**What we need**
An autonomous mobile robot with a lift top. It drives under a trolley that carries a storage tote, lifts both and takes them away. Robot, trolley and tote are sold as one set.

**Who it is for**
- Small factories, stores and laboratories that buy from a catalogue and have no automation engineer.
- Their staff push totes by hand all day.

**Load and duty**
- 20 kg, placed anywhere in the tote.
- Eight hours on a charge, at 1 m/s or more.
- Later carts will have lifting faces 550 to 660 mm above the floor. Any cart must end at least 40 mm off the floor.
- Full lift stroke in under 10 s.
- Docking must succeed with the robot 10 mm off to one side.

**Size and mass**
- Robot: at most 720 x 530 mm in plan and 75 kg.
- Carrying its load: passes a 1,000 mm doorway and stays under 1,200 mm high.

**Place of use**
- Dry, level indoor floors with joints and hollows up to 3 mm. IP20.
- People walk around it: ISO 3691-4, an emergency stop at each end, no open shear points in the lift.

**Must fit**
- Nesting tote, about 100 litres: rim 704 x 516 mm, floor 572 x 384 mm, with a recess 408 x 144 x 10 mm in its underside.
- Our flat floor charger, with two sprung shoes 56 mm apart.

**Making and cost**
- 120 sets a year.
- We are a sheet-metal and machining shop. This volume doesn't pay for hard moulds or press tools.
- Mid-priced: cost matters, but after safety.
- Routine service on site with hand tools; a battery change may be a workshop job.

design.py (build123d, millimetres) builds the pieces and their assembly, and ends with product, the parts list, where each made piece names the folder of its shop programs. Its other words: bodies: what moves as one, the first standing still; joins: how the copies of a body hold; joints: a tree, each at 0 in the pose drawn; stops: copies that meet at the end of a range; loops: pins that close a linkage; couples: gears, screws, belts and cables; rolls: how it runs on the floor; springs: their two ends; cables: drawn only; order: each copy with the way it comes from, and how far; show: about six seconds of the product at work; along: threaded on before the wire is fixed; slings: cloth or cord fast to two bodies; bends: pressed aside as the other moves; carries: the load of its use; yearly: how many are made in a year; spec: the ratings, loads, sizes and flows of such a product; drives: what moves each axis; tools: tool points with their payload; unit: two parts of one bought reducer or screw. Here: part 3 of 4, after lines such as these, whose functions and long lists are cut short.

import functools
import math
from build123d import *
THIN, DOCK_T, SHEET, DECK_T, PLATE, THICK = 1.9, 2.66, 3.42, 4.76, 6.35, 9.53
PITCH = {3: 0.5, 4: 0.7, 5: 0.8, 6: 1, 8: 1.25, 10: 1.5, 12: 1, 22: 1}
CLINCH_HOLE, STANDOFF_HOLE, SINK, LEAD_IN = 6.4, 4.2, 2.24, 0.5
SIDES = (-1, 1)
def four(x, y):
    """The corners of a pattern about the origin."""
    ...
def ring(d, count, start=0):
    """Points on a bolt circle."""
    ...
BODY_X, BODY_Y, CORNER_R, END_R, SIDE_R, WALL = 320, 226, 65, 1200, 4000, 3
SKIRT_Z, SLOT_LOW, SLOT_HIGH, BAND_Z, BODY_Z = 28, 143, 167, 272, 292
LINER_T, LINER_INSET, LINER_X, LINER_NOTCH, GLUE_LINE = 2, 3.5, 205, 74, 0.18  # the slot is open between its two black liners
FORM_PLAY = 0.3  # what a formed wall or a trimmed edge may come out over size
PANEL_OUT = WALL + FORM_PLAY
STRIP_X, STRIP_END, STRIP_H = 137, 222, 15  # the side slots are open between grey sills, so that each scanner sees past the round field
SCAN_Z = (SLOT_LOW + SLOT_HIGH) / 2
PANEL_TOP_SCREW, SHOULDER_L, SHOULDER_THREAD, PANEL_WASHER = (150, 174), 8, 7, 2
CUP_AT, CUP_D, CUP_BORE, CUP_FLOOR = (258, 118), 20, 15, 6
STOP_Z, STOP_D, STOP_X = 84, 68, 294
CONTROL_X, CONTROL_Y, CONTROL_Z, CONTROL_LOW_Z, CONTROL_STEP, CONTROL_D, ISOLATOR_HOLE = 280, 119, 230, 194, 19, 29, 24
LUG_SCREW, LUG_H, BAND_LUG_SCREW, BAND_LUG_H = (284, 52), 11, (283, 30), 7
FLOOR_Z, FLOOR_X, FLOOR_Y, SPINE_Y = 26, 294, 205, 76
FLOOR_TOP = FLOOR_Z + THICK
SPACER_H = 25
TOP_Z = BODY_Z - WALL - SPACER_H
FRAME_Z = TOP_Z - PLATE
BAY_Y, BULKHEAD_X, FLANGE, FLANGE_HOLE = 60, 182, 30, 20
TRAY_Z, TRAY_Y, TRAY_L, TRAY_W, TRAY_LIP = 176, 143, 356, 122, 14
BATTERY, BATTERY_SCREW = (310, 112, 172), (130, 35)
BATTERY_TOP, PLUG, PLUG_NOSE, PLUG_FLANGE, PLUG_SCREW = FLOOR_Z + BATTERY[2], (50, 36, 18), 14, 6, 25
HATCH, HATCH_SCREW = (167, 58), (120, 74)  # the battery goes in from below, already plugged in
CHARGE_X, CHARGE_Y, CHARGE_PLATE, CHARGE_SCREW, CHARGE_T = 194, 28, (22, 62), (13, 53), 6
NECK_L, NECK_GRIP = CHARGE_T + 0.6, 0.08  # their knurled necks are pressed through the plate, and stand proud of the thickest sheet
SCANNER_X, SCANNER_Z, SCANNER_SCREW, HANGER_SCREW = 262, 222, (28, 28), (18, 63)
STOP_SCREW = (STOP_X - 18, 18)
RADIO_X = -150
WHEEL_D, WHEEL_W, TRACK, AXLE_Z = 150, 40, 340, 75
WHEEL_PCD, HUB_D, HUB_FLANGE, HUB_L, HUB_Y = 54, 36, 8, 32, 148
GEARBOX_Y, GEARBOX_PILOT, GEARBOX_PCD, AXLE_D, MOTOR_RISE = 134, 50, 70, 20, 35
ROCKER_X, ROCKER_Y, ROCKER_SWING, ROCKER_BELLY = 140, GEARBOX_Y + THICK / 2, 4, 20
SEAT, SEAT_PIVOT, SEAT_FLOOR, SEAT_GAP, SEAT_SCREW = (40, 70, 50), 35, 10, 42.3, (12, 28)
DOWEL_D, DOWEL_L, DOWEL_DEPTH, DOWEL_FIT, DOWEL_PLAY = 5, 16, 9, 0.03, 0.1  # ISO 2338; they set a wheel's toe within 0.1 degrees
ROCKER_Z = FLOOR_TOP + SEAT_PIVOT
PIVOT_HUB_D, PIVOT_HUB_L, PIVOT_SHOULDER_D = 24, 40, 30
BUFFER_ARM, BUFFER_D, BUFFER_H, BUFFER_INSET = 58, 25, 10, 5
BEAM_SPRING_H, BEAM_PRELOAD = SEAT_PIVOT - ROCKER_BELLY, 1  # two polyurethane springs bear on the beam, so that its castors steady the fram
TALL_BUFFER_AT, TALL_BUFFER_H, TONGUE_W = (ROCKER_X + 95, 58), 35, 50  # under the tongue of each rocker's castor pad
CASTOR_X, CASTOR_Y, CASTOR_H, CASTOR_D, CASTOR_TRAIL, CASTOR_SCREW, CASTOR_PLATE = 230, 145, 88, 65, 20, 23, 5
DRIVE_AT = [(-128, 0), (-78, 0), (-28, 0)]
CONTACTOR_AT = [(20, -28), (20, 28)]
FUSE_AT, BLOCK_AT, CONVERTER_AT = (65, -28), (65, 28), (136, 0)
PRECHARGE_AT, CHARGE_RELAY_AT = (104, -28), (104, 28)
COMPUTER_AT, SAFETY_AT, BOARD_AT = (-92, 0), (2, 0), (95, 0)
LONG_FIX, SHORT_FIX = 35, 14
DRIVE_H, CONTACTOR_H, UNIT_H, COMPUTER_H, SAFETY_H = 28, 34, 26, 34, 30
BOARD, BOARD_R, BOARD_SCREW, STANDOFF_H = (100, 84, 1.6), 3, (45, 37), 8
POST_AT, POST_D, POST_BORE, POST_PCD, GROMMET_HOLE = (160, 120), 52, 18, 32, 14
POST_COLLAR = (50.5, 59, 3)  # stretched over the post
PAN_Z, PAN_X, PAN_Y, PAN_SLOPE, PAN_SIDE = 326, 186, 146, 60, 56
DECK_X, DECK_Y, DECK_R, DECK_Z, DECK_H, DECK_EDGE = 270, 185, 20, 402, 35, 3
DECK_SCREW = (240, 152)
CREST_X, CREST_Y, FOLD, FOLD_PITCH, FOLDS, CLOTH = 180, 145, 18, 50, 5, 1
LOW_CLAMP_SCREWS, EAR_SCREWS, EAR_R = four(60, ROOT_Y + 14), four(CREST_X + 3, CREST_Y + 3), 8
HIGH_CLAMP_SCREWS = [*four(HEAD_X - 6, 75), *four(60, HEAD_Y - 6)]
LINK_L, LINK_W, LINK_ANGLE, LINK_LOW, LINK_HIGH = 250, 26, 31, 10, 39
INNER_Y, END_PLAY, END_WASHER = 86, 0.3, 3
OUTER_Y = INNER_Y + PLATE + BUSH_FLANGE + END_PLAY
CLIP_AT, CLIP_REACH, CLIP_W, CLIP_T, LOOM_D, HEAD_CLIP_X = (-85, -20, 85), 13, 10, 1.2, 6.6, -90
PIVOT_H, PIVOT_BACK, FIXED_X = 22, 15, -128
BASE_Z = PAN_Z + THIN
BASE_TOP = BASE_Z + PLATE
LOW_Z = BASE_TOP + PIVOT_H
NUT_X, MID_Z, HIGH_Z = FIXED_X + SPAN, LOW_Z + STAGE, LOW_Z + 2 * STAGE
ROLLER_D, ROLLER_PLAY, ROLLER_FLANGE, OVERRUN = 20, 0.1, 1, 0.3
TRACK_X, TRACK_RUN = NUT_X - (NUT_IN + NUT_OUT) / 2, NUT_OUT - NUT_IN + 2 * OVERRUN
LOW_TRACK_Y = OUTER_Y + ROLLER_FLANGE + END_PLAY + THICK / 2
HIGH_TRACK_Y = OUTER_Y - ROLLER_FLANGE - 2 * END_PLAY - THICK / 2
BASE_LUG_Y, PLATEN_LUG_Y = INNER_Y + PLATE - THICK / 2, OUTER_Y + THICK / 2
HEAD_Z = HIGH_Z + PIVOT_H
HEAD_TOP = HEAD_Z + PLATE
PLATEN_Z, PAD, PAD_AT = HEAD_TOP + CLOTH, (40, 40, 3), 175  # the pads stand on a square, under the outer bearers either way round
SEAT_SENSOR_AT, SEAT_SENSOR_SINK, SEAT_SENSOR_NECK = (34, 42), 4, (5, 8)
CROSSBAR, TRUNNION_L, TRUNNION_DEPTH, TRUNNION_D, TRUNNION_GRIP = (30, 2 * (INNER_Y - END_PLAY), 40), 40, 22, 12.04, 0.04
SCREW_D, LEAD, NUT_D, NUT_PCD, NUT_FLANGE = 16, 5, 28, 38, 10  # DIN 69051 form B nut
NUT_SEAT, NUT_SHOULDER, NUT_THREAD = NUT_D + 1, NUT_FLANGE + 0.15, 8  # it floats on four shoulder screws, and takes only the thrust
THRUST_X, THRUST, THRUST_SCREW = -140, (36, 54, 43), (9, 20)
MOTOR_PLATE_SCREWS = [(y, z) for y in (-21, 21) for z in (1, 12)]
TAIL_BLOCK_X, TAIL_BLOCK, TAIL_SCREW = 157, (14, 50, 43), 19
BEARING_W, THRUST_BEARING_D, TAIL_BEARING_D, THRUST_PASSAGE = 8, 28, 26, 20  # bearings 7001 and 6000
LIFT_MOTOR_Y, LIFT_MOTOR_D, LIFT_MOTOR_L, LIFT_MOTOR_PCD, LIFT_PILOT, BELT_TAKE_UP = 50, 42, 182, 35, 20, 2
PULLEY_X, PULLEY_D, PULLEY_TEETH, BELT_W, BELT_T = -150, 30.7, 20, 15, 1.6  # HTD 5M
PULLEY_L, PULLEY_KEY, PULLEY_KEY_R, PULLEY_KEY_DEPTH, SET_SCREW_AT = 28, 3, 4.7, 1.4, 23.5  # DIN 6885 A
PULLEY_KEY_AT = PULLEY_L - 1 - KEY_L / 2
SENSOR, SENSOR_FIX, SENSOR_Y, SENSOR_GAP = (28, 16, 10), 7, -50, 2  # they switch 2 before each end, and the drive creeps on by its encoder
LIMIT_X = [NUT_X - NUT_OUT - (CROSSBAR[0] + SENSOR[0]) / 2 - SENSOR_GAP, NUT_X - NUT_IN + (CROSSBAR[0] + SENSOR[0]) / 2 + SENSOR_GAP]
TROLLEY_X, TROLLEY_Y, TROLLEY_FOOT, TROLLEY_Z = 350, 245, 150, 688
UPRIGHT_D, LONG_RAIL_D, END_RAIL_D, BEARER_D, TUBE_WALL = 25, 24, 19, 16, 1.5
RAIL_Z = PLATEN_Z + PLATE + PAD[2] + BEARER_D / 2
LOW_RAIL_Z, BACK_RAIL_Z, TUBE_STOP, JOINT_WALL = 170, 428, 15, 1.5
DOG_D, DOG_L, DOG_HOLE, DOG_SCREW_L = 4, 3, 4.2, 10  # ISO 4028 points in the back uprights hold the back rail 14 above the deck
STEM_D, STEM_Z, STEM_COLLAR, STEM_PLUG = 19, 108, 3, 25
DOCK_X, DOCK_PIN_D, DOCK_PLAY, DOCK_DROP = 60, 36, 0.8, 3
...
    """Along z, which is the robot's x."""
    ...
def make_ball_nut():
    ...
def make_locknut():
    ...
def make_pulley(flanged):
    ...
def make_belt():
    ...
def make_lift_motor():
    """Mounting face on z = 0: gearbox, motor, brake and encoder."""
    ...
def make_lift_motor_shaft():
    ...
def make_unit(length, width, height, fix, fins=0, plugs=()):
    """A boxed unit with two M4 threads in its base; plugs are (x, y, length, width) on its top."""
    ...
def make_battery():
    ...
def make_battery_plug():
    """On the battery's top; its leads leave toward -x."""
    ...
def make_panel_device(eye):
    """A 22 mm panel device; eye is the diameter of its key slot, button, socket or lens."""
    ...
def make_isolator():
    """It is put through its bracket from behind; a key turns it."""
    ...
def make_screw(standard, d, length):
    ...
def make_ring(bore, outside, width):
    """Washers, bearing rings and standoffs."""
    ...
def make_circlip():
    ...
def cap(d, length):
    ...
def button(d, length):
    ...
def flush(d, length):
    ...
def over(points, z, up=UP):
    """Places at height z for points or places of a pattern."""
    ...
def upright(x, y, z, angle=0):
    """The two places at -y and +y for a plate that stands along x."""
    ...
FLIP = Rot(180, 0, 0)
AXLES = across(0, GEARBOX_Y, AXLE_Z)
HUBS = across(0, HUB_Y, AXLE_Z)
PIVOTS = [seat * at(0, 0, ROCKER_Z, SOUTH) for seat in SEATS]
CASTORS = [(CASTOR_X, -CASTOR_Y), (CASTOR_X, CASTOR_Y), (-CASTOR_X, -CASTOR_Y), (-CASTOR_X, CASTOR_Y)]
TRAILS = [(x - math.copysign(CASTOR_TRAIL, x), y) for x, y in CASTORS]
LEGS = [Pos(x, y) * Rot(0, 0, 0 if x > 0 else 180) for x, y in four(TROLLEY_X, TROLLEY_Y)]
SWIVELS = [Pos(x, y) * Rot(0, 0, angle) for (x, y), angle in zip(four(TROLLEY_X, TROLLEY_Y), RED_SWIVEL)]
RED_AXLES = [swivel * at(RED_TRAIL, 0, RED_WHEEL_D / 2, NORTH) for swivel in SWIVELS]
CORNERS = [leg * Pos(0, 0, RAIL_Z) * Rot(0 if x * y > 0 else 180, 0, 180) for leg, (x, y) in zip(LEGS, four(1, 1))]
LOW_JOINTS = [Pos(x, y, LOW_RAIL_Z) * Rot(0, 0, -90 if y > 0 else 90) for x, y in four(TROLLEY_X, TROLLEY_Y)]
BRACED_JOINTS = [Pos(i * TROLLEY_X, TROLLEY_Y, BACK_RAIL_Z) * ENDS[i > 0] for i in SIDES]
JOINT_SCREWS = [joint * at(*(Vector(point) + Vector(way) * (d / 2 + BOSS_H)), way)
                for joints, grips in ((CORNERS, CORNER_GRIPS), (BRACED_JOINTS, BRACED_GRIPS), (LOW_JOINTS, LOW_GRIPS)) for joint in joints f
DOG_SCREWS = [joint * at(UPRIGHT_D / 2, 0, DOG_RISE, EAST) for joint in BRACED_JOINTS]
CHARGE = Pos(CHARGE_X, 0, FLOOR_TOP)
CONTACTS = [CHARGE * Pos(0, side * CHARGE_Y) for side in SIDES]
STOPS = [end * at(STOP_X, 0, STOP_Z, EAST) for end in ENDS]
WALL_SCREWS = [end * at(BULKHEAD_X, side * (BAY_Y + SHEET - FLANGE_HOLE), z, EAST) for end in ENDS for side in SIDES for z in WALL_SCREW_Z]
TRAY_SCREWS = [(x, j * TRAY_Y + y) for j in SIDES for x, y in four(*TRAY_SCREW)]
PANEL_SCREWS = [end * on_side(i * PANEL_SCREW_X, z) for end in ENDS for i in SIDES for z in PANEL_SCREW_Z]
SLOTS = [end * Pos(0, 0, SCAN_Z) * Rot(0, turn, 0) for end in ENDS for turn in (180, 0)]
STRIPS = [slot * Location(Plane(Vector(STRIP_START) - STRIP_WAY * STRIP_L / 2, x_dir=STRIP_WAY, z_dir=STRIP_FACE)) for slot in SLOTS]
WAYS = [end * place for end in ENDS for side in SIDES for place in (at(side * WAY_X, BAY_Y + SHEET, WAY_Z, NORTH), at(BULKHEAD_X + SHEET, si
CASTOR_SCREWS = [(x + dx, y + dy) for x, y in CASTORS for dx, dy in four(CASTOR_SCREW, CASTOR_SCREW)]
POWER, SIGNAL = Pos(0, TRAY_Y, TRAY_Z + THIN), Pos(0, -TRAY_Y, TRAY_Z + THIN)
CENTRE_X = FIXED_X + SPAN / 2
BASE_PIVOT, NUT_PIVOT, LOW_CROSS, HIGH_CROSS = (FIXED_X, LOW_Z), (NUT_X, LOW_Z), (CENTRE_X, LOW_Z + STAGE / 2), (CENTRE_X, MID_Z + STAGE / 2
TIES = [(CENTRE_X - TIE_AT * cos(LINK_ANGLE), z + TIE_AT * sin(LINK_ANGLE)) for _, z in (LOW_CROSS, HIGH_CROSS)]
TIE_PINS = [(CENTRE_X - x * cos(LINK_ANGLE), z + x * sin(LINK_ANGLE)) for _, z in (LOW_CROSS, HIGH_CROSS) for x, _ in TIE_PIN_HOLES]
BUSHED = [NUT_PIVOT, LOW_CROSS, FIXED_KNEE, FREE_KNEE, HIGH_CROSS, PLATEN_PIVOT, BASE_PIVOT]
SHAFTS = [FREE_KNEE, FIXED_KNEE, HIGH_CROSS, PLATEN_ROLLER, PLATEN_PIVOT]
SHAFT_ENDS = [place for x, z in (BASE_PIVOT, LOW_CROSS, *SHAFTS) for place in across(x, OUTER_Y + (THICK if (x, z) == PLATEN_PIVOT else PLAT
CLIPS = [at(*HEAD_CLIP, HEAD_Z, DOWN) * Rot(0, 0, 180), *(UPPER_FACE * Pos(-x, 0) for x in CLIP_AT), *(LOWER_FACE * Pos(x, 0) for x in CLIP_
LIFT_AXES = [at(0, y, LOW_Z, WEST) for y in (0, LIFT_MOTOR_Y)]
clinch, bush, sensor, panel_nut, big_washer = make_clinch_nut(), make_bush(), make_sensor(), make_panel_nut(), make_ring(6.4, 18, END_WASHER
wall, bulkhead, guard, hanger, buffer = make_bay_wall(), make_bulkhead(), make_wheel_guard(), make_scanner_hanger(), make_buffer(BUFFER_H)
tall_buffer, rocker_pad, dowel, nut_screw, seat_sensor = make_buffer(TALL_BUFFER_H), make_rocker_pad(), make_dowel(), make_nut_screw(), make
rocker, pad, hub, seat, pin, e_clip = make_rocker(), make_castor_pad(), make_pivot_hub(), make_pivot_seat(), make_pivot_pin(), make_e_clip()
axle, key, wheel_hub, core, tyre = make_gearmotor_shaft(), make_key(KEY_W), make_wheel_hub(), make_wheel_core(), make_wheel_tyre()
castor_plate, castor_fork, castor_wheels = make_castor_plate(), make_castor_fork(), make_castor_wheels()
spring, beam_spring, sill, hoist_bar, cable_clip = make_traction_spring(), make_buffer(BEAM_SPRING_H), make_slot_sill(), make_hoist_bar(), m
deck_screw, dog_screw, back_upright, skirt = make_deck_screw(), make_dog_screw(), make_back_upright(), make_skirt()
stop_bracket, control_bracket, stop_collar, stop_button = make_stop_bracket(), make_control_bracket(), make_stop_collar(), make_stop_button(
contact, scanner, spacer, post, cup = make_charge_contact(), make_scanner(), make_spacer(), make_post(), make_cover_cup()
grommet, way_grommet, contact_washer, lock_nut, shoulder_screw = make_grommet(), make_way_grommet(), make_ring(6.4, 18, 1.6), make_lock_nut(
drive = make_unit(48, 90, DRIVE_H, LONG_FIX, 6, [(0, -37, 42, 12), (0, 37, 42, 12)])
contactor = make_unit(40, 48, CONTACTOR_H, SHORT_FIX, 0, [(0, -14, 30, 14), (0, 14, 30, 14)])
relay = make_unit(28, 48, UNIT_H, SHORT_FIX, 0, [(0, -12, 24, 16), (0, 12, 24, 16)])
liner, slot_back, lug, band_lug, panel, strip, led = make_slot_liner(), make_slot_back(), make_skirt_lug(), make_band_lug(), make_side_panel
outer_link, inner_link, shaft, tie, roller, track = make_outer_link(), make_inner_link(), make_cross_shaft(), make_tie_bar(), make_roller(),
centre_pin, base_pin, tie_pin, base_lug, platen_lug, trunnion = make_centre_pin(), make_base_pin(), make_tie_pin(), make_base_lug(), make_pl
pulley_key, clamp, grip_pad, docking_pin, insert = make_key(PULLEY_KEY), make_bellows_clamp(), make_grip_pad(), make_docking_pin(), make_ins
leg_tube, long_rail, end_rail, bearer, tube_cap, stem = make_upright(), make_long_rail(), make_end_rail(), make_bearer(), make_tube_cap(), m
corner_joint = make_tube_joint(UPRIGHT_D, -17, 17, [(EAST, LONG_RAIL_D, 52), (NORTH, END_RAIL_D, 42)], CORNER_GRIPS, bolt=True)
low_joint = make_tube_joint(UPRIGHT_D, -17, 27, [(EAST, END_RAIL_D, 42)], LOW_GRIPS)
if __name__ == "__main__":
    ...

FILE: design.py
    braced_joint = make_tube_joint(UPRIGHT_D, -50, 29, [(EAST, LONG_RAIL_D, 82)], BRACED_GRIPS + DOG_GRIPS, brace=True)
    low_rail, grip_sleeve, tote_stop = make_low_rail(), make_grip_sleeve(), make_tote_stop()
    red_head, red_fork, red_core, red_tyre = make_red_castor_head(), make_red_castor_fork(), make_red_castor_core(), make_red_castor_tyre()

    assembly = Compound(children=[
        Pos(0, 0, FLOOR_Z) * make_floor_plate(),  # Floor plate-1
        *[end * Pos(0, BAY_Y, FLOOR_TOP) * wall for end in ENDS],  # Bay wall
        *[end * Pos(BULKHEAD_X, 0) * bulkhead for end in ENDS],  # Bulkhead
        *[p * way_grommet for p in WAYS],  # Way grommet
        *[p * Pos(0, 0, -SHEET) * FLIP * clinch for p in WALL_SCREWS],  # Wall nut
        *[p * Pos(0, 0, SHEET) * button(5, 10) for p in WALL_SCREWS],  # Bulkhead screw
        Pos(0, 0, FRAME_Z) * make_top_plate(),  # Top plate-1
        *[p * clinch for p in over(FRAME_SCREWS, FRAME_Z - SHEET, DOWN)],  # Frame nut
        *[p * button(5, 16) for p in over(FRAME_SCREWS, TOP_Z)],  # Top plate screw
        *[p * clinch for p in over(TRAY_SCREWS, TRAY_Z - SHEET, DOWN)],  # Tray nut
        *[p * button(5, 10) for p in over(TRAY_SCREWS, TRAY_Z + THIN)],  # Tray screw
        *[p * Pos(0, 0, -WALL - SHEET) * FLIP * clinch for p in PANEL_SCREWS],  # Panel nut

        *[p * rocker for p in upright(ROCKER_X, ROCKER_Y, ROCKER_Z)],  # Rocker
        PIVOTS[2] * make_castor_beam(),  # Castor beam-1
        *[p * hub for p in PIVOTS],  # Pivot hub
        *[p * flip * Pos(0, 0, PIVOT_HUB_L / 2) * bush for p in PIVOTS for flip in (Pos(), FLIP)],  # Pivot bush
        *[p * Pos(0, 0, FLOOR_TOP) * seat for p in SEATS],  # Pivot seat
        *[p * Pos(0, 0, SEAT[1] / 2) * pin for p in PIVOTS],  # Pivot pin
        *[p * Pos(0, 0, SEAT[1] / 2 - PIVOT_PIN_L - 1.25) * Rot(0, 0, -90) * e_clip for p in PIVOTS],  # Pivot clip
        *[p * button(6, 20) for p in over(SEAT_SCREWS, FLOOR_Z, DOWN)],  # Seat screw
        *[p * dowel for p in over(SEAT_DOWELS, FLOOR_TOP + DOWEL_DEPTH, DOWN)],  # Seat dowel
        *[p * buffer for p in over(BUFFERS, FLOOR_TOP)],  # Rocker buffer
        *[p * tall_buffer for p in over(TALL_BUFFERS, FLOOR_TOP)],  # Tall buffer
        *[p * buffer for p in over(TALL_BUFFERS, CASTOR_H, DOWN)],  # Tongue buffer
        *[p * spring for p in over(TALL_BUFFERS, FLOOR_TOP)],  # Traction spring
        *[p * beam_spring for p in over(BEAM_SPRINGS, FLOOR_TOP)],  # Beam spring
        *[at(x, y, CASTOR_H + PLATE / 2, up) * rocker_pad for (x, y), up in zip(CASTORS, (DOWN, UP))],  # Rocker pad
        *[p * pad for p in over(CASTORS[2:], CASTOR_H)],  # Castor pad
        *[p * castor_plate for p in over(CASTORS, CASTOR_H)],  # Castor plate
        *[Pos(x, y, CASTOR_H) * ENDS[x > 0] * castor_fork for x, y in CASTORS],  # Castor fork
        *[at(x, y, CASTOR_D / 2, NORTH) * castor_wheels for x, y in TRAILS],  # Castor wheel
        *[p * button(6, 20) for p in over(CASTOR_SCREWS, CASTOR_H + PLATE)],  # Castor screw
        *[p * lock_nut for p in over(CASTOR_SCREWS, CASTOR_H - CASTOR_PLATE, DOWN)],  # Castor nut
        AXLES[0] * make_gearmotor(1),  # Left gearmotor-1
        AXLES[1] * make_gearmotor(-1),  # Right gearmotor-1
        AXLES[0] * axle,  # Left gearmotor shaft-1
        AXLES[1] * axle,  # Right gearmotor shaft-1
        *[p * Pos(x, y, THICK) * button(6, 20) for p in AXLES for x, y in ring(GEARBOX_PCD, 4, 45)],  # Gearmotor screw
        *[p * Pos(AXLE_D / 2 - 0.5, 0, HUB_L / 2) * key for p in HUBS],  # Axle key
        *[p * wheel_hub for p in HUBS],  # Wheel hub
        *[p * Pos(0, 0, HUB_L) * make_ring(6.4, 28, 3) for p in HUBS],  # Axle washer
        *[p * Pos(0, 0, HUB_L + 3) * button(6, 16) for p in HUBS],  # Axle screw
        *[p * core for p in HUBS],  # Drive wheel core
        *[p * tyre for p in HUBS],  # Drive tyre
        *[p * Pos(x, y, HUB_FLANGE + 10) * button(6, 16) for p in HUBS for x, y in ring(WHEEL_PCD, 6, 30)],  # Wheel screw
        *[Pos(0, side * TRACK / 2, FLOOR_TOP) * guard for side in SIDES],  # Wheel guard
        *[p * button(5, 10) for p in over(GUARD_SCREWS, FLOOR_TOP + THIN)],  # Guard screw

        Pos(0, 0, FLOOR_Z - SHEET) * make_battery_tray(),  # Battery tray-1
        Pos(0, 0, FLOOR_Z) * make_battery(),  # Battery-1
        *[p * button(6, 12) for p in over(four(*BATTERY_SCREW), FLOOR_Z - SHEET, DOWN)],  # Battery screw
        *[p * button(6, 12) for p in over(four(*HATCH_SCREW), FLOOR_Z - SHEET, DOWN)],  # Battery tray screw
        Pos(0, 0, BATTERY_TOP) * make_battery_plug(),  # Battery plug-1
        *[Pos(0, side * PLUG_SCREW, BATTERY_TOP + PLUG_FLANGE) * button(4, 12) for side in SIDES],  # Plug screw
        CHARGE * make_charge_plate(),  # Charge plate-1
        *[p * contact for p in CONTACTS],  # Charge contact
        *[p * Pos(0, 0, NECK_L) * contact_washer for p in CONTACTS],  # Contact washer
        *[p * Pos(0, 0, NECK_L + 1.6) * button(6, 12) for p in CONTACTS],  # Contact screw
        *[p * button(5, 16) for p in over(CHARGE_SCREWS, FLOOR_TOP + CHARGE_T)],  # Charge plate screw
        *[end * Pos(STOP_X, 0, FLOOR_TOP) * stop_bracket for end in ENDS],  # Stop bracket
        *[p * button(5, 10) for p in over(four(*STOP_SCREW), FLOOR_TOP + SHEET)],  # Stop bracket screw
        *[p * stop_collar for p in STOPS],  # Emergency stop switch
        *[p * stop_button for p in STOPS],  # Emergency stop button
        *[p * Pos(0, 0, -t) * FLIP * panel_nut for places, t in ((STOPS, SHEET), (CONTROLS[:5], THIN)) for p in places],  # Barrel nut
        CONTROLS[5] * panel_nut,  # Barrel nut-8
        CONTROLS[6] * Pos(0, 0, -THIN) * FLIP * panel_nut,  # Barrel nut-9
        Pos(0, TRAY_Y, TRAY_Z) * make_power_tray(),  # Power tray-1
        *[POWER * Pos(*p) * drive for p in DRIVE_AT],  # Servo drive
        *[POWER * Pos(*p) * contactor for p in CONTACTOR_AT],  # Contactor
        POWER * Pos(*FUSE_AT) * make_unit(34, 48, UNIT_H, SHORT_FIX, 0, [(0, 0, 16, 44)]),  # Main fuse-1
        POWER * Pos(*BLOCK_AT) * make_unit(44, 48, UNIT_H, SHORT_FIX, 0, [(0, -12, 40, 16), (0, 12, 40, 16)]),  # Distribution block-1
        POWER * Pos(*PRECHARGE_AT) * relay,  # Precharge relay-1
        POWER * Pos(*CHARGE_RELAY_AT) * relay,  # Charge relay-1
        POWER * Pos(*CONVERTER_AT) * make_unit(32, 90, UNIT_H, LONG_FIX, 4, [(0, -37, 26, 12), (0, 37, 26, 12)]),  # Converter-1
        *[POWER * at(x, y, -THIN, DOWN) * button(4, 8) for x, y in POWER_SCREWS],  # Power unit screw
        Pos(0, -TRAY_Y, TRAY_Z) * make_signal_tray(),  # Signal tray-1
        SIGNAL * Pos(*COMPUTER_AT) * make_unit(112, 100, COMPUTER_H, LONG_FIX, 14, [(0, 42, 100, 12)]),  # Computer-1
        SIGNAL * Pos(*SAFETY_AT) * make_unit(60, 100, SAFETY_H, LONG_FIX, 0, [(0, 38, 54, 18), (0, -38, 54, 18), (0, 0, 54, 18)]),  # Safety controller-1

        *[SIGNAL * at(x, y, -THIN, DOWN) * button(4, 8) for x, y in SIGNAL_SCREWS],  # Signal unit screw
        *[SIGNAL * Pos(x, y, -THIN) * make_ring(3, STANDOFF_HOLE, STANDOFF_H) for x, y in BOARD_SCREWS],  # Board standoff
        SIGNAL * Pos(*BOARD_AT, STANDOFF_H - THIN) * make_interface_board(),  # Interface board-1
        *[SIGNAL * Pos(x, y, STANDOFF_H - THIN + BOARD[2]) * button(3, 8) for x, y in BOARD_SCREWS],  # Board screw
        *[Pos(i * SCANNER_X, 0, SCANNER_Z) * hanger for i in SIDES],  # Scanner hanger
        *[Pos(i * SCANNER_X, 0, SCANNER_Z) * scanner for i in SIDES],  # Laser scanner
        *[Pos(i * SCANNER_X + x, y, SCANNER_Z + THIN) * button(5, 8) for i in SIDES for x, y in four(*SCANNER_SCREW)],  # Scanner screw
        *[Pos(-CONTROL_X, j * CONTROL_Y, FRAME_Z) * control_bracket for j in SIDES],  # Control bracket
        *[p * clinch for p in over(HANGER_SCREWS + CONTROL_SCREWS, FRAME_Z - THIN, DOWN)],  # Hanger nut
        *[p * button(5, 12) for p in over(HANGER_SCREWS + CONTROL_SCREWS, TOP_Z)],  # Hanger screw
        CONTROLS[0] * make_panel_device(20),  # Reset button-1
        CONTROLS[1] * make_panel_device(14),  # Docking camera-1
        CONTROLS[2] * make_panel_device(12),  # Ethernet socket-1
        CONTROLS[3] * make_panel_device(22),  # Brake release switch-1
        CONTROLS[4] * make_panel_device(8),  # Key switch-1
        CONTROLS[5] * make_isolator(),  # Battery isolator-1
        CONTROLS[6] * make_panel_device(18),  # Charging socket-1
        Pos(RADIO_X, 0, TOP_Z) * make_unit(36, 70, 16, SHORT_FIX, 0, [(0, 0, 14, 60)]),  # Radio-1
        *[p * button(4, 12) for p in over(RADIO_SCREWS, FRAME_Z, DOWN)],  # Radio screw

        *[end * skirt for end in ENDS],  # Skirt
        *[end * Pos(0, 0, z) * liner for end in ENDS for z in (SLOT_LOW + GLUE_LINE, SLOT_HIGH - GLUE_LINE - LINER_T)],  # Slot liner
        *[end * at(BULKHEAD_X + SHEET, 0, SCAN_Z, EAST) * slot_back for end in ENDS],  # Slot back
        ENDS[0] * make_band(),  # Band-1
        ENDS[1] * make_control_band(),  # Control band-1
        *[end * band_lug for end in ENDS],  # Band lug
        *[p * button(5, 12) for p in over(four(*BAND_LUG_SCREW), TOP_Z + BAND_LUG_H)],  # Band lug screw
        *[end * lug for end in ENDS],  # Skirt lug
        *[end * at(LUG_SCREW[0], j * LUG_SCREW[1], FLOOR_TOP, DOWN) * insert for end in ENDS for j in SIDES],  # Lug insert
        *[p * button(5, 16) for p in over(four(*LUG_SCREW), FLOOR_Z, DOWN)],  # Lug screw
        Pos() * make_top_cover(),  # Top cover-1
        *[p * cup for p in over(four(*CUP_AT), TOP_Z)],  # Cover cup
        *[p * cap(8, 12) for p in over(four(*CUP_AT), TOP_Z + CUP_FLOOR)],  # Cup screw
        *[p * spacer for p in over(four(*PANEL_TOP_SCREW), TOP_Z)],  # Cover spacer
        *[end * panel for end in ENDS],  # Side panel
        *[p * Pos(0, 0, side * (STRIP_H + LINER_T) / 2) * sill for p in SLOTS for side in SIDES],  # Slot sill
        *[p * strip for p in STRIPS],  # Light strip
        *[p * FLIP * led for p in STRIPS],  # LED strip
        *[p * Pos(0, 0, PANEL_OUT + FORM_PLAY) * button(5, 16) for p in PANEL_SCREWS],  # Panel screw
        *[p * make_ring(6.2, 10, PANEL_WASHER) for p in over(four(*PANEL_TOP_SCREW), TOP_Z + SPACER_H + SHOULDER_L - PANEL_WASHER)],  # Panel washer
        *[p * shoulder_screw for p in over(four(*PANEL_TOP_SCREW), TOP_Z + SPACER_H)],  # Panel top screw

        *[Pos(x, y, TOP_Z) * Rot(0, 0, -45 if x * y > 0 else 45) * post for x, y in four(*POST_AT)],  # Post
        *[p * make_ring(*POST_COLLAR) for p in over(four(*POST_AT), BODY_Z)],  # Post collar
        *[p * grommet for z in (FRAME_Z, BASE_Z) for p in over(four(*POST_AT), z)],  # Grommet
        *[p * cap(8, 20) for p in over(POST_SCREWS, FRAME_Z, DOWN)],  # Post screw
        Pos(0, 0, PAN_Z) * make_deck_pan(),  # Deck pan-1
        *[Pos(i * DECK_SCREW[0], 0, DECK_Z - DECK_T - THIN - THICK) * hoist_bar for i in SIDES],  # Hoist bar
        *[p * clinch for p in over(EAR_SCREWS, DECK_Z - DECK_T, DOWN)],  # Deck nut
        Pos(0, 0, DECK_Z - DECK_T) * make_deck_plate(),  # Deck plate-1
        Pos(0, 0, DECK_Z - DECK_H) * make_deck_rim(),  # Deck rim-1
        *[p * deck_screw for p in over(four(*DECK_SCREW), DECK_Z)],  # Deck screw
        Pos(0, 0, DECK_Z) * make_bellows(),  # Bellows-1
        *[end * Pos(0, 0, DECK_Z + CLOTH) * clamp for end in ENDS],  # Bellows clamp
        *[p * button(4, 10) for p in over(LOW_CLAMP_SCREWS, DECK_Z - DECK_T, DOWN)],  # Clamp screw
        *[p * button(5, 16) for p in over(EAR_SCREWS, DECK_Z + CLOTH + DECK_T)],  # Clamp corner screw

        Pos(0, 0, BASE_Z) * make_lift_base(),  # Lift base-1
        *[p * cap(8, 25) for p in over(POST_SCREWS, BASE_TOP)],  # Lift base screw
        Pos(THRUST_X, 0, LOW_Z) * make_thrust_block(),  # Thrust block-1
        Pos(TAIL_BLOCK_X, 0, LOW_Z) * make_tail_block(),  # Tail block-1
        *[p * flush(6, 16) for p in over(BLOCK_SCREWS, BASE_Z, DOWN)],  # Block screw
        *[at(THRUST_X + k * BEARING_W, 0, LOW_Z, EAST) * make_ring(17.7, THRUST_BEARING_D, BEARING_W) for k in (1, 0)],  # Thrust bearing outer ring
        *[at(THRUST_X + k * BEARING_W, 0, LOW_Z, EAST) * make_ring(12, 17.1, BEARING_W) for k in (1, 0)],  # Thrust bearing inner ring
        at(TAIL_BEARING_X, 0, LOW_Z, EAST) * make_ring(15.7, TAIL_BEARING_D, BEARING_W),  # Tail bearing outer ring-1
        at(TAIL_BEARING_X, 0, LOW_Z, EAST) * make_ring(10, 15.1, BEARING_W),  # Tail bearing inner ring-1
        at(TAIL_BEARING_X + BEARING_W, 0, LOW_Z, EAST) * make_circlip(),  # Tail circlip-1
        at(0, 0, LOW_Z, EAST) * make_ball_screw(),  # Ball screw-1
        at(THRUST_X, 0, LOW_Z, WEST) * make_locknut(),  # Bearing locknut-1
        at(NUT_X + CROSSBAR[0] / 2, 0, LOW_Z, EAST) * make_ball_nut(),  # Ball nut-1
        *[at(NUT_X + CROSSBAR[0] / 2, y, LOW_Z + z, EAST) * nut_screw for y, z in ring(NUT_PCD, 4, 45)],  # Ball nut screw
        Pos(NUT_X, 0, LOW_Z) * make_crossbar(),  # Crossbar-1
        *[p * trunnion for p in across(NUT_X, CROSSBAR[1] / 2 - TRUNNION_DEPTH, LOW_Z)],  # Trunnion
        at(THRUST_X - PLATE, 0, LOW_Z, EAST) * make_motor_plate(),  # Motor plate-1
        *[at(THRUST_X - PLATE, y, LOW_Z + z, WEST) * button(5, 16) for y, z in MOTOR_PLATE_SCREWS],  # Motor plate screw
        Pos(THRUST_X, 0) * LIFT_AXES[1] * make_lift_motor(),  # Lift gearmotor-1
        Pos(THRUST_X, 0) * LIFT_AXES[1] * make_lift_motor_shaft(),  # Lift gearmotor shaft-1
        *[Pos(THRUST_X - PLATE, 0) * LIFT_AXES[1] * Pos(x, y) * button(4, 12) for x, y in ring(LIFT_MOTOR_PCD, 4, 45)],  # Lift motor screw
        Pos(PULLEY_X, 0) * LIFT_AXES[0] * make_pulley(True),  # Flanged pulley-1
        Pos(PULLEY_X, 0) * LIFT_AXES[1] * make_pulley(False),  # Plain pulley-1
        *[Pos(PULLEY_X - PULLEY_KEY_AT, y, LOW_Z + PULLEY_KEY_R) * Rot(0, 90, 0) * pulley_key for y in (0, LIFT_MOTOR_Y)],  # Pulley key
        *[Pos(PULLEY_X - SET_SCREW_AT, y, LOW_Z + PULLEY_KEY_R + PULLEY_KEY / 2 + 6) * make_screw("ISO4026", 4, 6) for y in (0, LIFT_MOTOR_Y)],  # Pulley set screw
        Pos(PULLEY_X - 2, 0) * LIFT_AXES[0] * make_belt(),  # Toothed belt-1
        *[Pos(x, SENSOR_Y, BASE_TOP) * sensor for x in LIMIT_X],  # Limit sensor
        *[p * cap(3, 16) for p in over(LIMIT_SCREWS, BASE_TOP + SENSOR[2])],  # Limit sensor screw
        *[p * track for p in upright(TRACK_X, LOW_TRACK_Y, LOW_Z) + upright(TRACK_X, HIGH_TRACK_Y, HIGH_Z, 180)],  # Track
        *[p * roller for p in across(NUT_X, OUTER_Y + ROLLER_FLANGE, LOW_Z)],  # Lower roller
        *[p * FLIP * roller for p in across(NUT_X, OUTER_Y - END_PLAY - ROLLER_FLANGE, HIGH_Z)],  # Upper roller
        *[p * base_lug for p in upright(FIXED_X, BASE_LUG_Y, LOW_Z)],  # Base lug
        *[p * flush(5, 16) for p in over(LOW_TRACK_SCREWS + BASE_LUG_SCREWS, BASE_Z, DOWN)],  # Foot screw
        *[p * outer_link for x, z in (LOW_CROSS, HIGH_CROSS) for p in upright(x, OUTER_Y + PLATE / 2, z, LINK_ANGLE)],  # Outer link
        *[p * inner_link for x, z in (LOW_CROSS, HIGH_CROSS) for p in upright(x, INNER_Y + PLATE / 2, z, 180 - LINK_ANGLE)],  # Inner link
        *[p * bush for x, z in BUSHED for p in across(x, INNER_Y + PLATE, z)],  # Link bush
        *[at(x, 0, z, NORTH) * Rot(0, 0, LINK_ANGLE) * tie for x, z in TIES],  # Tie bar
        *[p * tie_pin for x, z in TIE_PINS for p in across(x, INNER_Y + PLATE, z)],  # Tie pin
        *[p * button(6, 16) for x, z in TIES for p in across(x, INNER_Y + PLATE, z)],  # Tie screw
        *[p * base_pin for p in across(FIXED_X, OUTER_Y, LOW_Z)],  # Base pin
        *[p * centre_pin for p in across(CENTRE_X, OUTER_Y, LOW_CROSS[1])],  # Centre pin
        *[at(x, 0, z, NORTH) * shaft for x, z in SHAFTS],  # Cross shaft
        *[p * big_washer for p in SHAFT_ENDS],  # Shaft washer
        *[p * Pos(0, 0, END_WASHER) * button(6, 16) for p in SHAFT_ENDS],  # Shaft screw
        *[p * platen_lug for p in upright(FIXED_X, PLATEN_LUG_Y, HIGH_Z, 180)],  # Platen lug
        Pos(0, 0, HEAD_Z) * make_lift_head(),  # Lift head-1
        *[p * flush(5, 16) for p in over(HEAD_SCREWS, HEAD_TOP)],  # Head screw
        Pos(0, 0, PLATEN_Z) * make_platen(),  # Platen-1
        *[p * flush(5, 16) for p in over(HIGH_CLAMP_SCREWS, PLATEN_Z + PLATE)],  # Platen screw
        *[p * grip_pad for p in over(four(PAD_AT, PAD_AT), PLATEN_Z + PLATE)],  # Grip pad
        *[p * docking_pin for p in over(DOCKS, PLATEN_Z + PLATE)],  # Docking pin
        *[p * button(6, 16) for p in over(DOCKS, PLATEN_Z, DOWN)],  # Docking pin screw
        at(0, 0, HEAD_Z, DOWN) * sensor,  # Load sensor-1
        *[p * cap(3, 16) for p in over(LOAD_SENSOR_SCREWS, HEAD_Z - SENSOR[2], DOWN)],  # Load sensor screw
        *[p * seat_sensor for p in over(SEAT_SENSORS, HEAD_TOP)],  # Seat sensor
        *[p * cap(3, 12) for p in over(SEAT_SENSOR_SCREWS, HEAD_TOP + SENSOR[2] - SEAT_SENSOR_SINK)],  # Seat sensor screw
        *[p * cable_clip for p in CLIPS],  # Cable clip
        *[p * Pos(0, 0, 2 * CLIP_T) * button(4, 8) for p in CLIPS],  # Cable clip screw

        *[p * Pos(0, 0, TROLLEY_Z - UPRIGHT_L / 2) * leg_tube for p in LEGS[::2]],  # Upright
        *[p * Pos(0, 0, TROLLEY_Z - UPRIGHT_L / 2) * back_upright for p in LEGS[1::2]],  # Back upright
        *[at(0, y, z, EAST) * long_rail for y, z in ((-TROLLEY_Y, RAIL_Z), (TROLLEY_Y, RAIL_Z), (TROLLEY_Y, BACK_RAIL_Z))],  # Long rail
        *[at(i * TROLLEY_X, 0, RAIL_Z, NORTH) * end_rail for i in SIDES],  # End rail
        *[at(i * TROLLEY_X, 0, LOW_RAIL_Z, NORTH) * low_rail for i in SIDES],  # Low rail
        *[at(0, y, RAIL_Z, EAST) * bearer for y in BEARERS],  # Bearer
        *[at(i * SLEEVE_X, y, RAIL_Z, EAST) * grip_sleeve for y in BEARERS for i in SIDES],  # Grip sleeve
        *[at(i * TOTE_STOP_X, 0, RAIL_Z, EAST) * tote_stop for i in SIDES],  # Tote stop
        Pos(0, 0, RAIL_Z - DOCK_DROP - DOCK_T) * make_docking_plate(),  # Docking plate-1
        *[p * corner_joint for p in CORNERS],  # Corner joint
        *[p * at(-UPRIGHT_D / 2 - CORNER_SCREW_L, 0, 0, WEST) * button(6, CORNER_SCREW_L) for p in CORNERS],  # Corner screw
        *[p * low_joint for p in LOW_JOINTS],  # Low joint
        *[p * braced_joint for p in BRACED_JOINTS],  # Braced joint
        *[p * make_screw("ISO4026", 6, BOSS_H) for p in JOINT_SCREWS],  # Joint screw
        *[p * dog_screw for p in DOG_SCREWS],  # Rail stop screw
        *[p * Pos(0, 0, TROLLEY_Z) * tube_cap for p in LEGS],  # Tube cap
        *[p * Pos(0, 0, STEM_Z) * stem for p in LEGS],  # Castor stem
        *[p * Pos(0, 0, STEM_Z) * red_head for p in LEGS],  # Trolley castor head
        *[p * Pos(0, 0, STEM_Z) * red_fork for p in SWIVELS],  # Trolley castor fork
        *[p * red_core for p in RED_AXLES],  # Trolley castor core
        *[p * red_tyre for p in RED_AXLES],  # Trolley castor tyre
        Pos(0, 0, TOTE_Z) * make_tote(),  # Tote-1
    ])


# ---------------------------------------------------------------- product

LIME, WHITE, GREY, BLACK, SLATE = "#a3c222 plastic", "#e7e7e3 plastic", "#5a666c plastic", "#151517 plastic", "#56646c paint"
BLACK_PAINT, ZINC, ALU = "#1b1b1d paint", "zinc steel", "aluminium"
AL_SHEET, AL_BAR, S355, C45 = "aluminium 5052-H32", "aluminium 6061-T6", "structural steel S355", "steel C45"


def n(name, *numbers):
    """Names of copies."""
    return [f"{name}-{k}" for k in numbers or (1,)]


def span(name, last, first=1):
    return n(name, *range(first, last + 1))


def made(*rows):
    return {name: {"folder": name.lower().replace(" ", "_"), "material": material, "finish": finish} for material, finish, *names in rows for name in names}


def bought(what, finish, material, grams, *threads, **more):
    return {"bought": what, "finish": finish, "material": material, "grams": grams, **({"threads": [t for some in threads for t in some]} if threads else {}), **more}


def thread(d, points, z0, z1, male=False):
    return [{"male": male, "d": d, "pitch": PITCH[d], "from": [x, y, z0], "to": [x, y, z1]} for x, y in points]


def unit(what, finish, grams, fix):
    return bought(what, finish, "aluminium", grams, thread(4, fixings([(0, 0)], fix), 0, 8))


def boss_threads(grips):
    return [{"male": False, "d": 6, "pitch": PITCH[6], "from": list(Vector(point) + Vector(way) * (d / 2 + BOSS_H)), "to": list(Vector(point) + Vector(way) * d / 2)} for point, way, d in grips]


ORIGIN = [(0, 0)]
BARREL = thread(22, ORIGIN, 0, -13, True)
GEARMOTOR = "brushless servo gearmotor 24 V 200 W, 11 N m at 150 rpm from its {}-hand right-angle gearbox, with power-off brake 0.19 N m, its latching hand release, and safety-rated sine encoder"
LIFT_MOTOR = "brushless servo gearmotor 24 V 50 W, 4.1 N m at 94 rpm from its 42 mm planetary gearbox, with power-off brake 0.3 N m and encoder"
BALL_SCREW = "ball screw 1605 with flanged nut and machined ends"
BASE_CASTOR, RED_CASTOR = "twin-wheel swivel castor 65 mm, 80 kg", "swivel castor 80 mm with M10 stem and brake, 50 kg"
DRIVE_WHEEL, STOP = "polyurethane drive wheel 150 x 40 on an aluminium core", "emergency stop button 22 mm with short body, two NC contacts 24 V 2 A, yellow collar"
THRUST_BEARING, BUSH = "angular contact ball bearing 7001, 12 x 28 x 8", "flanged bronze plain bush 12 x 14 x 7"
PROXIMITY = "flat inductive proximity sensor 24 V, factor 1, 4 mm on aluminium"
BUFFER = "steel-faced polyurethane buffer 25 x {}, 90 Shore A, 2 kN, with M6 stud"
PULLEY = "toothed pulley HTD 5M, 20 teeth, for a 15 mm belt, bore 10 with keyway, {}"
STANDARD = {
    "CLINCH M5": ["Wall nut", "Frame nut", "Tray nut", "Panel nut", "Hanger nut", "Deck nut"],
    "ISO7380 M3x8": ["Board screw"],
    "ISO7380 M4x8": ["Power unit screw", "Signal unit screw", "Cable clip screw"],
    "ISO7380 M4x10": ["Clamp screw"],
    "ISO7380 M4x12": ["Radio screw", "Plug screw", "Lift motor screw"],
    "ISO7380 M5x8": ["Scanner screw"],
    "ISO7380 M5x10": ["Bulkhead screw", "Tray screw", "Guard screw", "Stop bracket screw"],
    "ISO7380 M5x12": ["Hanger screw", "Band lug screw"],
    "ISO7380 M5x16": ["Top plate screw", "Lug screw", "Charge plate screw", "Motor plate screw"],
    "ISO7380 M6x12": ["Battery screw", "Battery tray screw", "Contact screw"],
    "ISO7380 M6x16": ["Axle screw", "Wheel screw", "Tie screw", "Shaft screw", "Docking pin screw"],
    "ISO7380 M6x20": ["Seat screw", "Gearmotor screw"],
    "ISO7040 M6": ["Castor nut"],
    "ISO4762 M3x12": ["Seat sensor screw"],
    "ISO4762 M3x16": ["Limit sensor screw", "Load sensor screw"],
    "ISO4762 M8x20": ["Post screw"],
    "ISO4762 M8x25": ["Lift base screw"],
    "ISO10642 M5x16": ["Foot screw", "Head screw", "Platen screw"],
    "ISO10642 M6x16": ["Block screw"],
    "ISO4026 M4x6": ["Pulley set screw"],
    "ISO4026 M6x6": ["Joint screw"],
    "ISO2338 5x16": ["Seat dowel"],
    "DIN6799 10": ["Pivot clip"],
    "STANDOFF M3x8": ["Board standoff"],
    "INSERT M5x8": ["Lug insert"],
    "BEARING 6000": ["Tail bearing outer ring", "Tail bearing inner ring"],
}

PIECES = {
    **made((AL_SHEET, ALU, "Floor plate", "Bay wall", "Bulkhead", "Power tray", "Signal tray", "Battery tray", "Scanner hanger", "Wheel guard"),
           (AL_BAR, ALU, "Top plate", "Pivot seat", "Lift base", "Lift head", "Thrust block", "Tail block", "Crossbar"),
           (AL_SHEET, SLATE, "Deck pan", "Deck plate", "Deck rim"), (AL_BAR, SLATE, "Post"), (AL_BAR, BLACK_PAINT, "Platen"), (AL_BAR, "black anodised aluminium", "Cover cup"),
           (S355, ZINC, "Rocker", "Castor beam", "Rocker pad", "Castor pad", "Pivot hub", "Outer link", "Inner link", "Track", "Base lug", "Platen lug", "Motor plate"),
           (S355, ZINC, "Stop bracket", "Control bracket", "Hoist bar"), ("spring steel", "steel", "Traction spring"),
           (S355, BLACK_PAINT, "Bellows clamp", "Docking plate", "Tote stop"),
           (C45, "blackened steel", "Pivot pin", "Wheel hub", "Cross shaft", "Centre pin", "Base pin", "Trunnion", "Docking pin"),
           ("free-cutting steel 11SMnPb30", ZINC, "Tie bar", "Castor stem"),
           ("phosphor bronze", "bronze", "Lower roller"), ("brass C360", "brass", "Charge contact"),
           ("acetal (POM)", BLACK, "Charge plate"), ("rubber NBR", "black rubber", "Grip pad"),
           ("ABS", LIME, "Top cover", "Skirt", "Skirt lug"), ("ABS", WHITE, "Band", "Control band", "Band lug", "Side panel"),
           ("ABS", BLACK, "Slot liner", "Slot back"), ("ABS", GREY, "Slot sill"), ("acrylic", GREY, "Light strip"), ("FR4", "green", "Interface board"),
           ("mild steel S235", BLACK_PAINT, "Upright", "Back upright", "End rail", "Low rail", "Bearer"), ("mild steel S235", "#dcdcd8 paint", "Long rail")),
    "Upper roller": {"folder": "lower_roller", "material": "phosphor bronze", "finish": "bronze"},
    **{name: {"bought": size + (" with nylon patch" if name.endswith("screw") else "")} for size, names in STANDARD.items() for name in names},
    "Castor screw": {"bought": "ISO7380 M6x20"},
    **{name: {"bought": f"ISO7380 {size} with nylon patch", "finish": ZINC} for name, size in (("Panel screw", "M5x16"), ("Clamp corner screw", "M5x16"), ("Corner screw", f"M6x{CORNER_SCREW_L}"))},
    "Deck screw": bought("extra-low-head socket screw M8 x 16, with nylon patch", ZINC, "steel", 7, thread(8, ORIGIN, 0, -16, True)),
    "Rail stop screw": bought("dog-point set screw ISO 4028 M6 x 10, with nylon patch", "blackened steel", "steel", 1.5, thread(6, ORIGIN, DOG_SCREW_L - DOG_L, 0, True)),
    "Cable clip": bought("nylon P-clip for a 6.5 mm bundle, M4", BLACK, "PA6", 1),
    "Panel top screw": bought("low-head shoulder screw 6 x 8, M5, with nylon patch", "steel", "stainless steel", 4, thread(5, ORIGIN, 0, -SHOULDER_THREAD, True)),
    "Panel washer": bought("EPDM washer 6.2 x 10 x 2", "black rubber", "rubber", 0.1),
    "Cup screw": {"bought": "ISO4762 M8x12 with nylon patch", "finish": "blackened steel"},
    "Ball nut screw": bought("shoulder screw 5 x 10, M4, with nylon patch", "blackened steel", "steel", 4, thread(4, ORIGIN, 0, -NUT_THREAD, True)),
    "Tie pin": bought("slotted spring pin ISO 8752 5 x 16", "blackened steel", "spring steel", 1.5),
    "Post collar": bought("EPDM ring 50.5 x 59 x 3", "#3b444a rubber", "rubber", 2),
    **{f"{hand} gearmotor": bought(GEARMOTOR.format(hand.lower()), "#2c2f33 paint", "aluminium", 2700, thread(6, ring(GEARBOX_PCD, 4, 45), 0, -14)) for hand in ("Left", "Right")},
    **{f"{hand} gearmotor shaft": bought(GEARMOTOR.format(hand.lower()), "steel", "steel", 260, thread(6, ORIGIN, HUB_Y - GEARBOX_Y + HUB_L - 1, HUB_Y - GEARBOX_Y + HUB_L - 17))
       for hand in ("Left", "Right")},
    "Axle key": bought("parallel key DIN 6885 A 6 x 6 x 22", "steel", "steel", 6),
    "Pulley key": bought("parallel key DIN 6885 A 3 x 3 x 22", "steel", "steel", 1.5),
    "Axle washer": bought("shaft end washer 6.4 x 28 x 3", ZINC, "steel", 14),
    "Shaft washer": bought("heavy washer DIN 7349 6.4 x 18 x 3", ZINC, "steel", 5),
    "Contact washer": bought("large washer ISO 7093 M6", "brass", "brass", 3),
    "Drive wheel core": bought(DRIVE_WHEEL, ALU, "aluminium", 420),
    "Drive tyre": bought(DRIVE_WHEEL, "black rubber", "polyurethane", 240),
    "Castor plate": bought(BASE_CASTOR, ZINC, "steel", 200),
    "Castor fork": bought(BASE_CASTOR, "blackened steel", "steel", 260),
    "Castor wheel": bought(BASE_CASTOR, BLACK, "PA6", 220),
    **{name: bought(BUFFER.format(BUFFER_H), "black rubber", "polyurethane", 18, thread(6, ORIGIN, 0, -8, True)) for name in ("Rocker buffer", "Tongue buffer")},
    "Beam spring": bought(f"polyurethane rubber spring buffer 25 x {BEAM_SPRING_H + BEAM_PRELOAD}, 80 Shore A, 400 N/mm, with M6 stud", "black rubber", "polyurethane rubber", 20,
                          thread(6, ORIGIN, 0, -8, True)),
    "Tall buffer": bought(BUFFER.format(TALL_BUFFER_H), "black rubber", "polyurethane", 38, thread(6, ORIGIN, 0, -8, True)),
    "Pivot bush": bought(BUSH, "bronze", "bronze", 4),
    "Link bush": bought(BUSH, "bronze", "bronze", 4),
    "Battery": bought("LiFePO4 battery 25.6 V 40 Ah with BMS, protection, thermistor, 60 A fuse and keyed socket", "#24364f paint", "aluminium", 9800,
                      thread(6, four(*BATTERY_SCREW), 0, 12), thread(4, fixings(ORIGIN, PLUG_SCREW), BATTERY[2], BATTERY[2] - 9)),
    "Battery plug": bought("keyed touch-proof battery plug, two poles of 80 A and four signal contacts", "#b3282f plastic", "PA6", 70),
    "Battery isolator": bought("battery isolator 48 V 100 A with removable key, 22 mm", "#b3282f plastic", "PA6", 110, thread(22, ORIGIN, -THIN, 12, True)),
    "Servo drive": unit("brushless servo drive 24 V 15 A, 30 A peak, CANopen, separate logic supply, two-channel STO, chopper with resistor, brake output", "#30343a paint", 220, LONG_FIX),
    "Contactor": unit("DC contactor 48 V 60 A, coil 24 V 2 W with diode, mirror contact", "#8b8f93 plastic", 190, SHORT_FIX),
    "Main fuse": unit("fuse holder with MIDI fuse 58 V 50 A and branches of 10 A and 20 A", BLACK, 60, SHORT_FIX),
    "Distribution block": unit("two-pole distribution block 80 A with blade fuses of 20 A, 20 A and 7.5 A", "#8b8f93 plastic", 110, SHORT_FIX),
    "Precharge relay": unit("precharge relay 48 V 10 A with resistor 10 ohm 25 W, coil 24 V 1 W with diode", "#8b8f93 plastic", 70, SHORT_FIX),
    "Charge relay": unit("charge relay 48 V 30 A with voltage sensing, coil 24 V 1 W with diode", "#8b8f93 plastic", 70, SHORT_FIX),
    "Converter": unit("DC/DC converter 24 V to 24 V 100 W", ALU, 180, LONG_FIX),
    "Computer": unit("fanless navigation computer 24 V 20 W with inertial sensor", "#30343a paint", 650, LONG_FIX),
    "Safety controller": unit("two-channel safety controller 24 V 4 W with two encoder inputs for safe speed and direction", "#e3c11a plastic", 300, LONG_FIX),
    "Radio": {**unit("USB Wi-Fi radio module 5 V 3 W with antenna", "#8b8f93 plastic", 60, SHORT_FIX), "material": "ABS"},
    "Laser scanner": bought("safety laser scanner 24 V 6 W, 80 x 80 x 95", BLACK_PAINT, "aluminium", 800, thread(5, four(*SCANNER_SCREW), 0, -8)),
    "Emergency stop switch": bought(STOP, "#e6cf00 plastic", "PA6", 60, BARREL),
    "Emergency stop button": bought(STOP, "#c0262c plastic", "PA6", 15),
    "Barrel nut": bought("panel nut M22 x 1", BLACK, "PA6", 2, thread(22, ORIGIN, 0, 5)),
    "Reset button": bought("push button 22 mm 24 V 2 A", "#2456a8 plastic", "PA6", 30, BARREL),
    "Ethernet socket": bought("M12 four-pin Ethernet panel socket 22 mm", "chrome", "brass", 45, BARREL),
    "Charging socket": bought("keyed touch-proof charging socket 22 mm, two poles of 48 V 20 A and a pilot contact", BLACK, "PA6", 40, BARREL),
    "Docking camera": bought("USB barrel camera 22 mm 5 V 1 W", BLACK, "aluminium", 45, BARREL),
    "Brake release switch": bought("spring-return selector switch 22 mm, wheels / off / lift, 24 V 4 A", BLACK, "PA6", 40, BARREL),
    "Key switch": bought("key switch 22 mm 24 V 10 A", "chrome", "PA6", 50, BARREL),
    "LED strip": bought("self-adhesive LED strip 24 V 1 W", "white plastic", "silicone", 3),
    "Cover spacer": bought("hexagon spacer M5 x 25, male and female", ZINC, "steel", 15, thread(5, ORIGIN, 0, -6, True), thread(5, ORIGIN, SPACER_H, SPACER_H - 10)),
    "Bellows": bought("pleated lift-table bellows 360 x 290 with five pleats, coated polyester", "#141516 rubber", "fabric", 400),
    "Thrust bearing outer ring": bought(THRUST_BEARING, "steel", "steel", 14),
    "Thrust bearing inner ring": bought(THRUST_BEARING, "steel", "steel", 7),
    "Ball screw": bought(BALL_SCREW, "steel", "steel", 460, thread(12, ORIGIN, PULLEY_X, THRUST_X + 1, True)),
    "Tail circlip": bought("circlip DIN 471 10 x 1", "blackened steel", "spring steel", 0.4, flexible=True),
    "Grommet": bought("rubber grommet for a 14 mm hole in 6 mm plate", "black rubber", "rubber", 1),
    "Way grommet": bought("oblong rubber grommet for a 92 x 26 opening in 3.5 mm sheet", "black rubber", "rubber", 3),
    "Ball nut": bought(BALL_SCREW, "steel", "steel", 190),
    "Bearing locknut": bought("bearing locknut M12 x 1", "blackened steel", "steel", 12, thread(12, ORIGIN, 0, 8)),

    "Lift gearmotor": bought(LIFT_MOTOR, "#2c2f33 paint", "aluminium", 1050, thread(4, ring(LIFT_MOTOR_PCD, 4, 45), 0, -9)),
    "Lift gearmotor shaft": bought(LIFT_MOTOR, "steel", "steel", 35),
    **{f"{kind} pulley": bought(PULLEY.format(kind.lower()), ALU, "aluminium", grams, [{"male": False, "d": 4, "pitch": PITCH[4], "from": [0, -12, SET_SCREW_AT], "to": [0, -5, SET_SCREW_AT]}])
       for kind, grams in (("Flanged", 42), ("Plain", 39))},
    "Toothed belt": bought("toothed belt HTD 200-5M-15", "black rubber", "rubber", 11),
    "Limit sensor": bought(PROXIMITY, "#d9822b plastic", "PA6", 15),
    "Load sensor": bought("flat diffuse light sensor 24 V, 100 mm", "#d9822b plastic", "PA6", 15),
    "Seat sensor": bought("flat inductive safety sensor 24 V, 4 mm on steel", "#d9822b plastic", "PA6", 15),
    "Corner joint": bought("set-screw tube joint, three-way 25 / 24 / 19", BLACK_PAINT, "steel", 110, boss_threads(CORNER_GRIPS),
                           [{"male": False, "d": 6, "pitch": PITCH[6], "from": [-UPRIGHT_D / 2 - CORNER_BOSS, 0, 0], "to": [-UPRIGHT_D / 2, 0, 0]}]),
    "Low joint": bought("set-screw tube joint, tee 25 / 19", BLACK_PAINT, "steel", 75, boss_threads(LOW_GRIPS)),
    "Braced joint": bought("set-screw tube joint, braced tee 25 / 24", BLACK_PAINT, "steel", 165, boss_threads(BRACED_GRIPS + DOG_GRIPS)),
    "Grip sleeve": bought("slit self-adhesive rubber sleeve 16 x 20 x 70", "black rubber", "rubber", 9),
    "Tube cap": bought("ribbed end plug for 25 mm tube", BLACK, "HDPE", 3),
    "Trolley castor head": bought(RED_CASTOR, ZINC, "steel", 90, thread(10, ORIGIN, 0, 20, True)),
    "Trolley castor fork": bought(RED_CASTOR, ZINC, "steel", 170),
    "Trolley castor core": bought(RED_CASTOR, "#4b5054 plastic", "PP", 45),
    "Trolley castor tyre": bought(RED_CASTOR, "#b3282f plastic", "polyurethane", 60),
    "Tote": bought("nesting storage tote 100 litres", "#0557b5 plastic", "PP", 2500, prop=True),
}


def rocker_copies(k, hand):
    return [*n("Rocker", k), *n("Pivot hub", k), *span("Pivot bush", 2 * k, 2 * k - 1), *n("Rocker pad", k), *n("Castor plate", k), *span("Castor screw", 4 * k, 4 * k - 3),
            *span("Castor nut", 4 * k, 4 * k - 3), *n("Tongue buffer", k), *n(f"{hand} gearmotor"), *span("Gearmotor screw", 4 * k, 4 * k - 3)]


def wheel_copies(k, hand):
    return [*n(f"{hand} gearmotor shaft"), *(f"{name}-{k}" for name in ("Axle key", "Wheel hub", "Axle washer", "Axle screw", "Drive wheel core", "Drive tyre")), *span("Wheel screw", 6 * k, 6 * k - 5)]


def shaft_ends(first, last):
    return span("Shaft washer", last, first) + span("Shaft screw", last, first)


def clips(first, last):
    return span("Cable clip", last, first) + span("Cable clip screw", last, first)


HANDS = list(enumerate(("Left", "Right"), 1))
BANDS = list(enumerate(("Band", "Control band"), 1))
UPRIGHTS = [f"{name}-{k}" for k in (1, 2) for name in ("Upright", "Back upright")]
QUARTET = (1, 2, 3, 4)
BODIES = {
    "frame": n("Floor plate"),
    **{f"{hand.lower()} rocker": rocker_copies(k, hand) for k, hand in HANDS},
    **{f"{hand.lower()} wheel": wheel_copies(k, hand) for k, hand in HANDS},
    "castor beam": [*n("Castor beam"), *n("Pivot hub", 3), *n("Pivot bush", 5, 6), *n("Castor pad", 1, 2), *n("Castor plate", 3, 4), *span("Castor screw", 16, 9), *span("Castor nut", 16, 9)],
    **{f"castor fork {k}": n("Castor fork", k) for k in QUARTET},
    **{f"castor wheel {k}": n("Castor wheel", k) for k in QUARTET},
    "lift screw": [*n("Ball screw"), *n("Bearing locknut"), *n("Thrust bearing inner ring", 1, 2), *n("Tail bearing inner ring"), *n("Tail circlip"), *n("Flanged pulley"),
                   *n("Pulley key"), *n("Pulley set screw")],
    "lift motor shaft": [*n("Lift gearmotor shaft"), *n("Plain pulley"), *n("Pulley key", 2), *n("Pulley set screw", 2)],
    "crossbar": [*n("Crossbar"), *n("Ball nut"), *span("Ball nut screw", 4), *n("Trunnion", 1, 2), *n("Lower roller", 1, 2)],
    "lower outer links": [*n("Outer link", 1, 2), *n("Base pin", 1, 2), *n("Centre pin", 1, 2), *n("Cross shaft"), *shaft_ends(1, 6), *clips(5, 7)],
    "lower inner links": [*n("Inner link", 1, 2), *span("Link bush", 6), *n("Tie bar"), *span("Tie pin", 4), *n("Tie screw", 1, 2)],
    "upper inner links": [*n("Inner link", 3, 4), *span("Link bush", 12, 7), *n("Tie bar", 2), *span("Tie pin", 8, 5), *n("Tie screw", 3, 4), *clips(2, 4)],
    "upper outer links": [*n("Outer link", 3, 4), *n("Cross shaft", 2, 3, 4), *shaft_ends(7, 12), *n("Upper roller", 1, 2)],
    "platen": [*n("Platen"), *n("Cross shaft", 5), *shaft_ends(13, 14), *n("Platen lug", 1, 2), *n("Track", 3, 4), *span("Platen screw", 8), *span("Grip pad", 4),
               *n("Lift head"), *span("Head screw", 8), *n("Seat sensor", 1, 2), *span("Seat sensor screw", 4), *clips(1, 1),
               *n("Load sensor"), *n("Load sensor screw", 1, 2), *n("Docking pin", 1, 2), *n("Docking pin screw", 1, 2)],
    "trolley": [*UPRIGHTS, *(c for name in ("Corner joint", "Corner screw", "Low joint", "Bearer", "Tube cap", "Castor stem", "Trolley castor head") for c in span(name, 4)),
                *span("Long rail", 3), *n("End rail", 1, 2), *n("Low rail", 1, 2), *n("Docking plate"), *n("Braced joint", 1, 2), *span("Joint screw", len(JOINT_SCREWS)),
                *n("Rail stop screw", 1, 2), *span("Grip sleeve", 8), *n("Tote stop", 1, 2), *n("Tote")],
    **{f"trolley fork {k}": n("Trolley castor fork", k) for k in QUARTET},
    **{f"trolley wheel {k}": n("Trolley castor core", k) + n("Trolley castor tyre", k) for k in QUARTET},
}


def join(how, *rows):
    """Each row is a copy, and the copies that are joined to it."""
    return [[other, one, how] for one, others in rows for other in others]


JOINS = [
    *join("weld", ("Floor plate-1", n("Bay wall", 1, 2)), ("Deck plate-1", n("Deck rim")), ("Docking plate-1", n("Bearer", 1, 2)),
          ("Castor beam-1", n("Castor pad", 1, 2) + n("Pivot hub", 3)), *((stop, n("Bearer", 1, 2)) for stop in n("Tote stop", 1, 2)),  # TIG and MAG fillets
          *((f"Rocker-{k}", n("Rocker pad", k) + n("Pivot hub", k)) for k in (1, 2)), *((rail, span("Bearer", 4)) for rail in n("End rail", 1, 2))),
    # The sheets' nuts and standoffs are clinched, and the lugs' inserts are set with heat
    *join("press", ("Bay wall-1", n("Wall nut", 3, 4, 5, 6) + n("Frame nut", 2, 4, 6)), ("Bay wall-2", n("Wall nut", 1, 2, 7, 8) + n("Frame nut", 1, 3, 5)),
          ("Bulkhead-1", n("Frame nut", 9, 10) + n("Tray nut", 3, 4, 7, 8) + n("Panel nut", 3, 4, 5, 6)),
          ("Bulkhead-2", n("Frame nut", 7, 8) + n("Tray nut", 1, 2, 5, 6) + n("Panel nut", 1, 2, 7, 8)),
          *((f"Scanner hanger-{k}", span("Hanger nut", 4 * k, 4 * k - 3)) for k in (1, 2)), *((f"Control bracket-{k}", n("Hanger nut", 2 * k + 7, 2 * k + 8)) for k in (1, 2)),
          ("Deck plate-1", span("Deck nut", 4)), ("Signal tray-1", span("Board standoff", 4)), *((f"Skirt lug-{k}", n("Lug insert", 2 * k - 1, 2 * k)) for k in (1, 2)),
          *((f"Pivot hub-{k}", n("Pivot bush", 2 * k - 1, 2 * k)) for k in (1, 2, 3)), ("Crossbar-1", n("Trunnion", 1, 2)),
          *((f"Pivot seat-{k}", n("Seat dowel", 2 * k - 1, 2 * k)) for k in (1, 2, 3)),
          *((f"Inner link-{k}", n("Link bush", first, first + 2, first + 4)) for k, first in zip(QUARTET, (1, 2, 7, 8))),
          *((f"Inner link-{k}", n("Tie pin", first, first + 2)) for k, first in zip(QUARTET, (1, 2, 5, 6))), *((f"Tie bar-{k}", span("Tie pin", 4 * k, 4 * k - 3)) for k in (1, 2)),
          *((f"Base lug-{k}", n("Link bush", 12 + k)) for k in (1, 2)), ("Ball screw-1", n("Tail bearing inner ring")), ("Charge plate-1", n("Charge contact", 1, 2)),
          *((tube, n("Tube cap", k) + n("Castor stem", k)) for k, tube in enumerate(UPRIGHTS, 1))),
    *join("glue", *((cover, n("Slot liner", k)) for k, cover in enumerate(("Skirt-1", "Band-1", "Skirt-2", "Control band-1"), 1)),
          *((f"Skirt-{k}", n("Skirt lug", k)) for k in (1, 2)), *((f"{band}-1", n("Band lug", k)) for k, band in BANDS),
          *((f"Bulkhead-{k}", n("Slot back", k)) for k in (1, 2)),
          *((f"Side panel-{k}", span("Slot sill", 4 * k, 4 * k - 3)) for k in (1, 2)),
          *((f"Light strip-{k}", n("Slot sill", 2 * k - 1, 2 * k) + n("LED strip", k)) for k in QUARTET), ("Platen-1", span("Grip pad", 4)),
          *((f"Bearer-{k}", n("Grip sleeve", 2 * k - 1, 2 * k)) for k in QUARTET)),
    *join("rests", *((sleeve, n("Tote")) for sleeve in span("Grip sleeve", 8))),
]


def hinge(name, on, moves, point, axis=NORTH, **more):
    return {"name": name, "type": "hinge", "on": on, "moves": moves, "at": list(point), "axis": list(axis), **more}


def pivot(place):
    return [place[0], 0, place[1]]
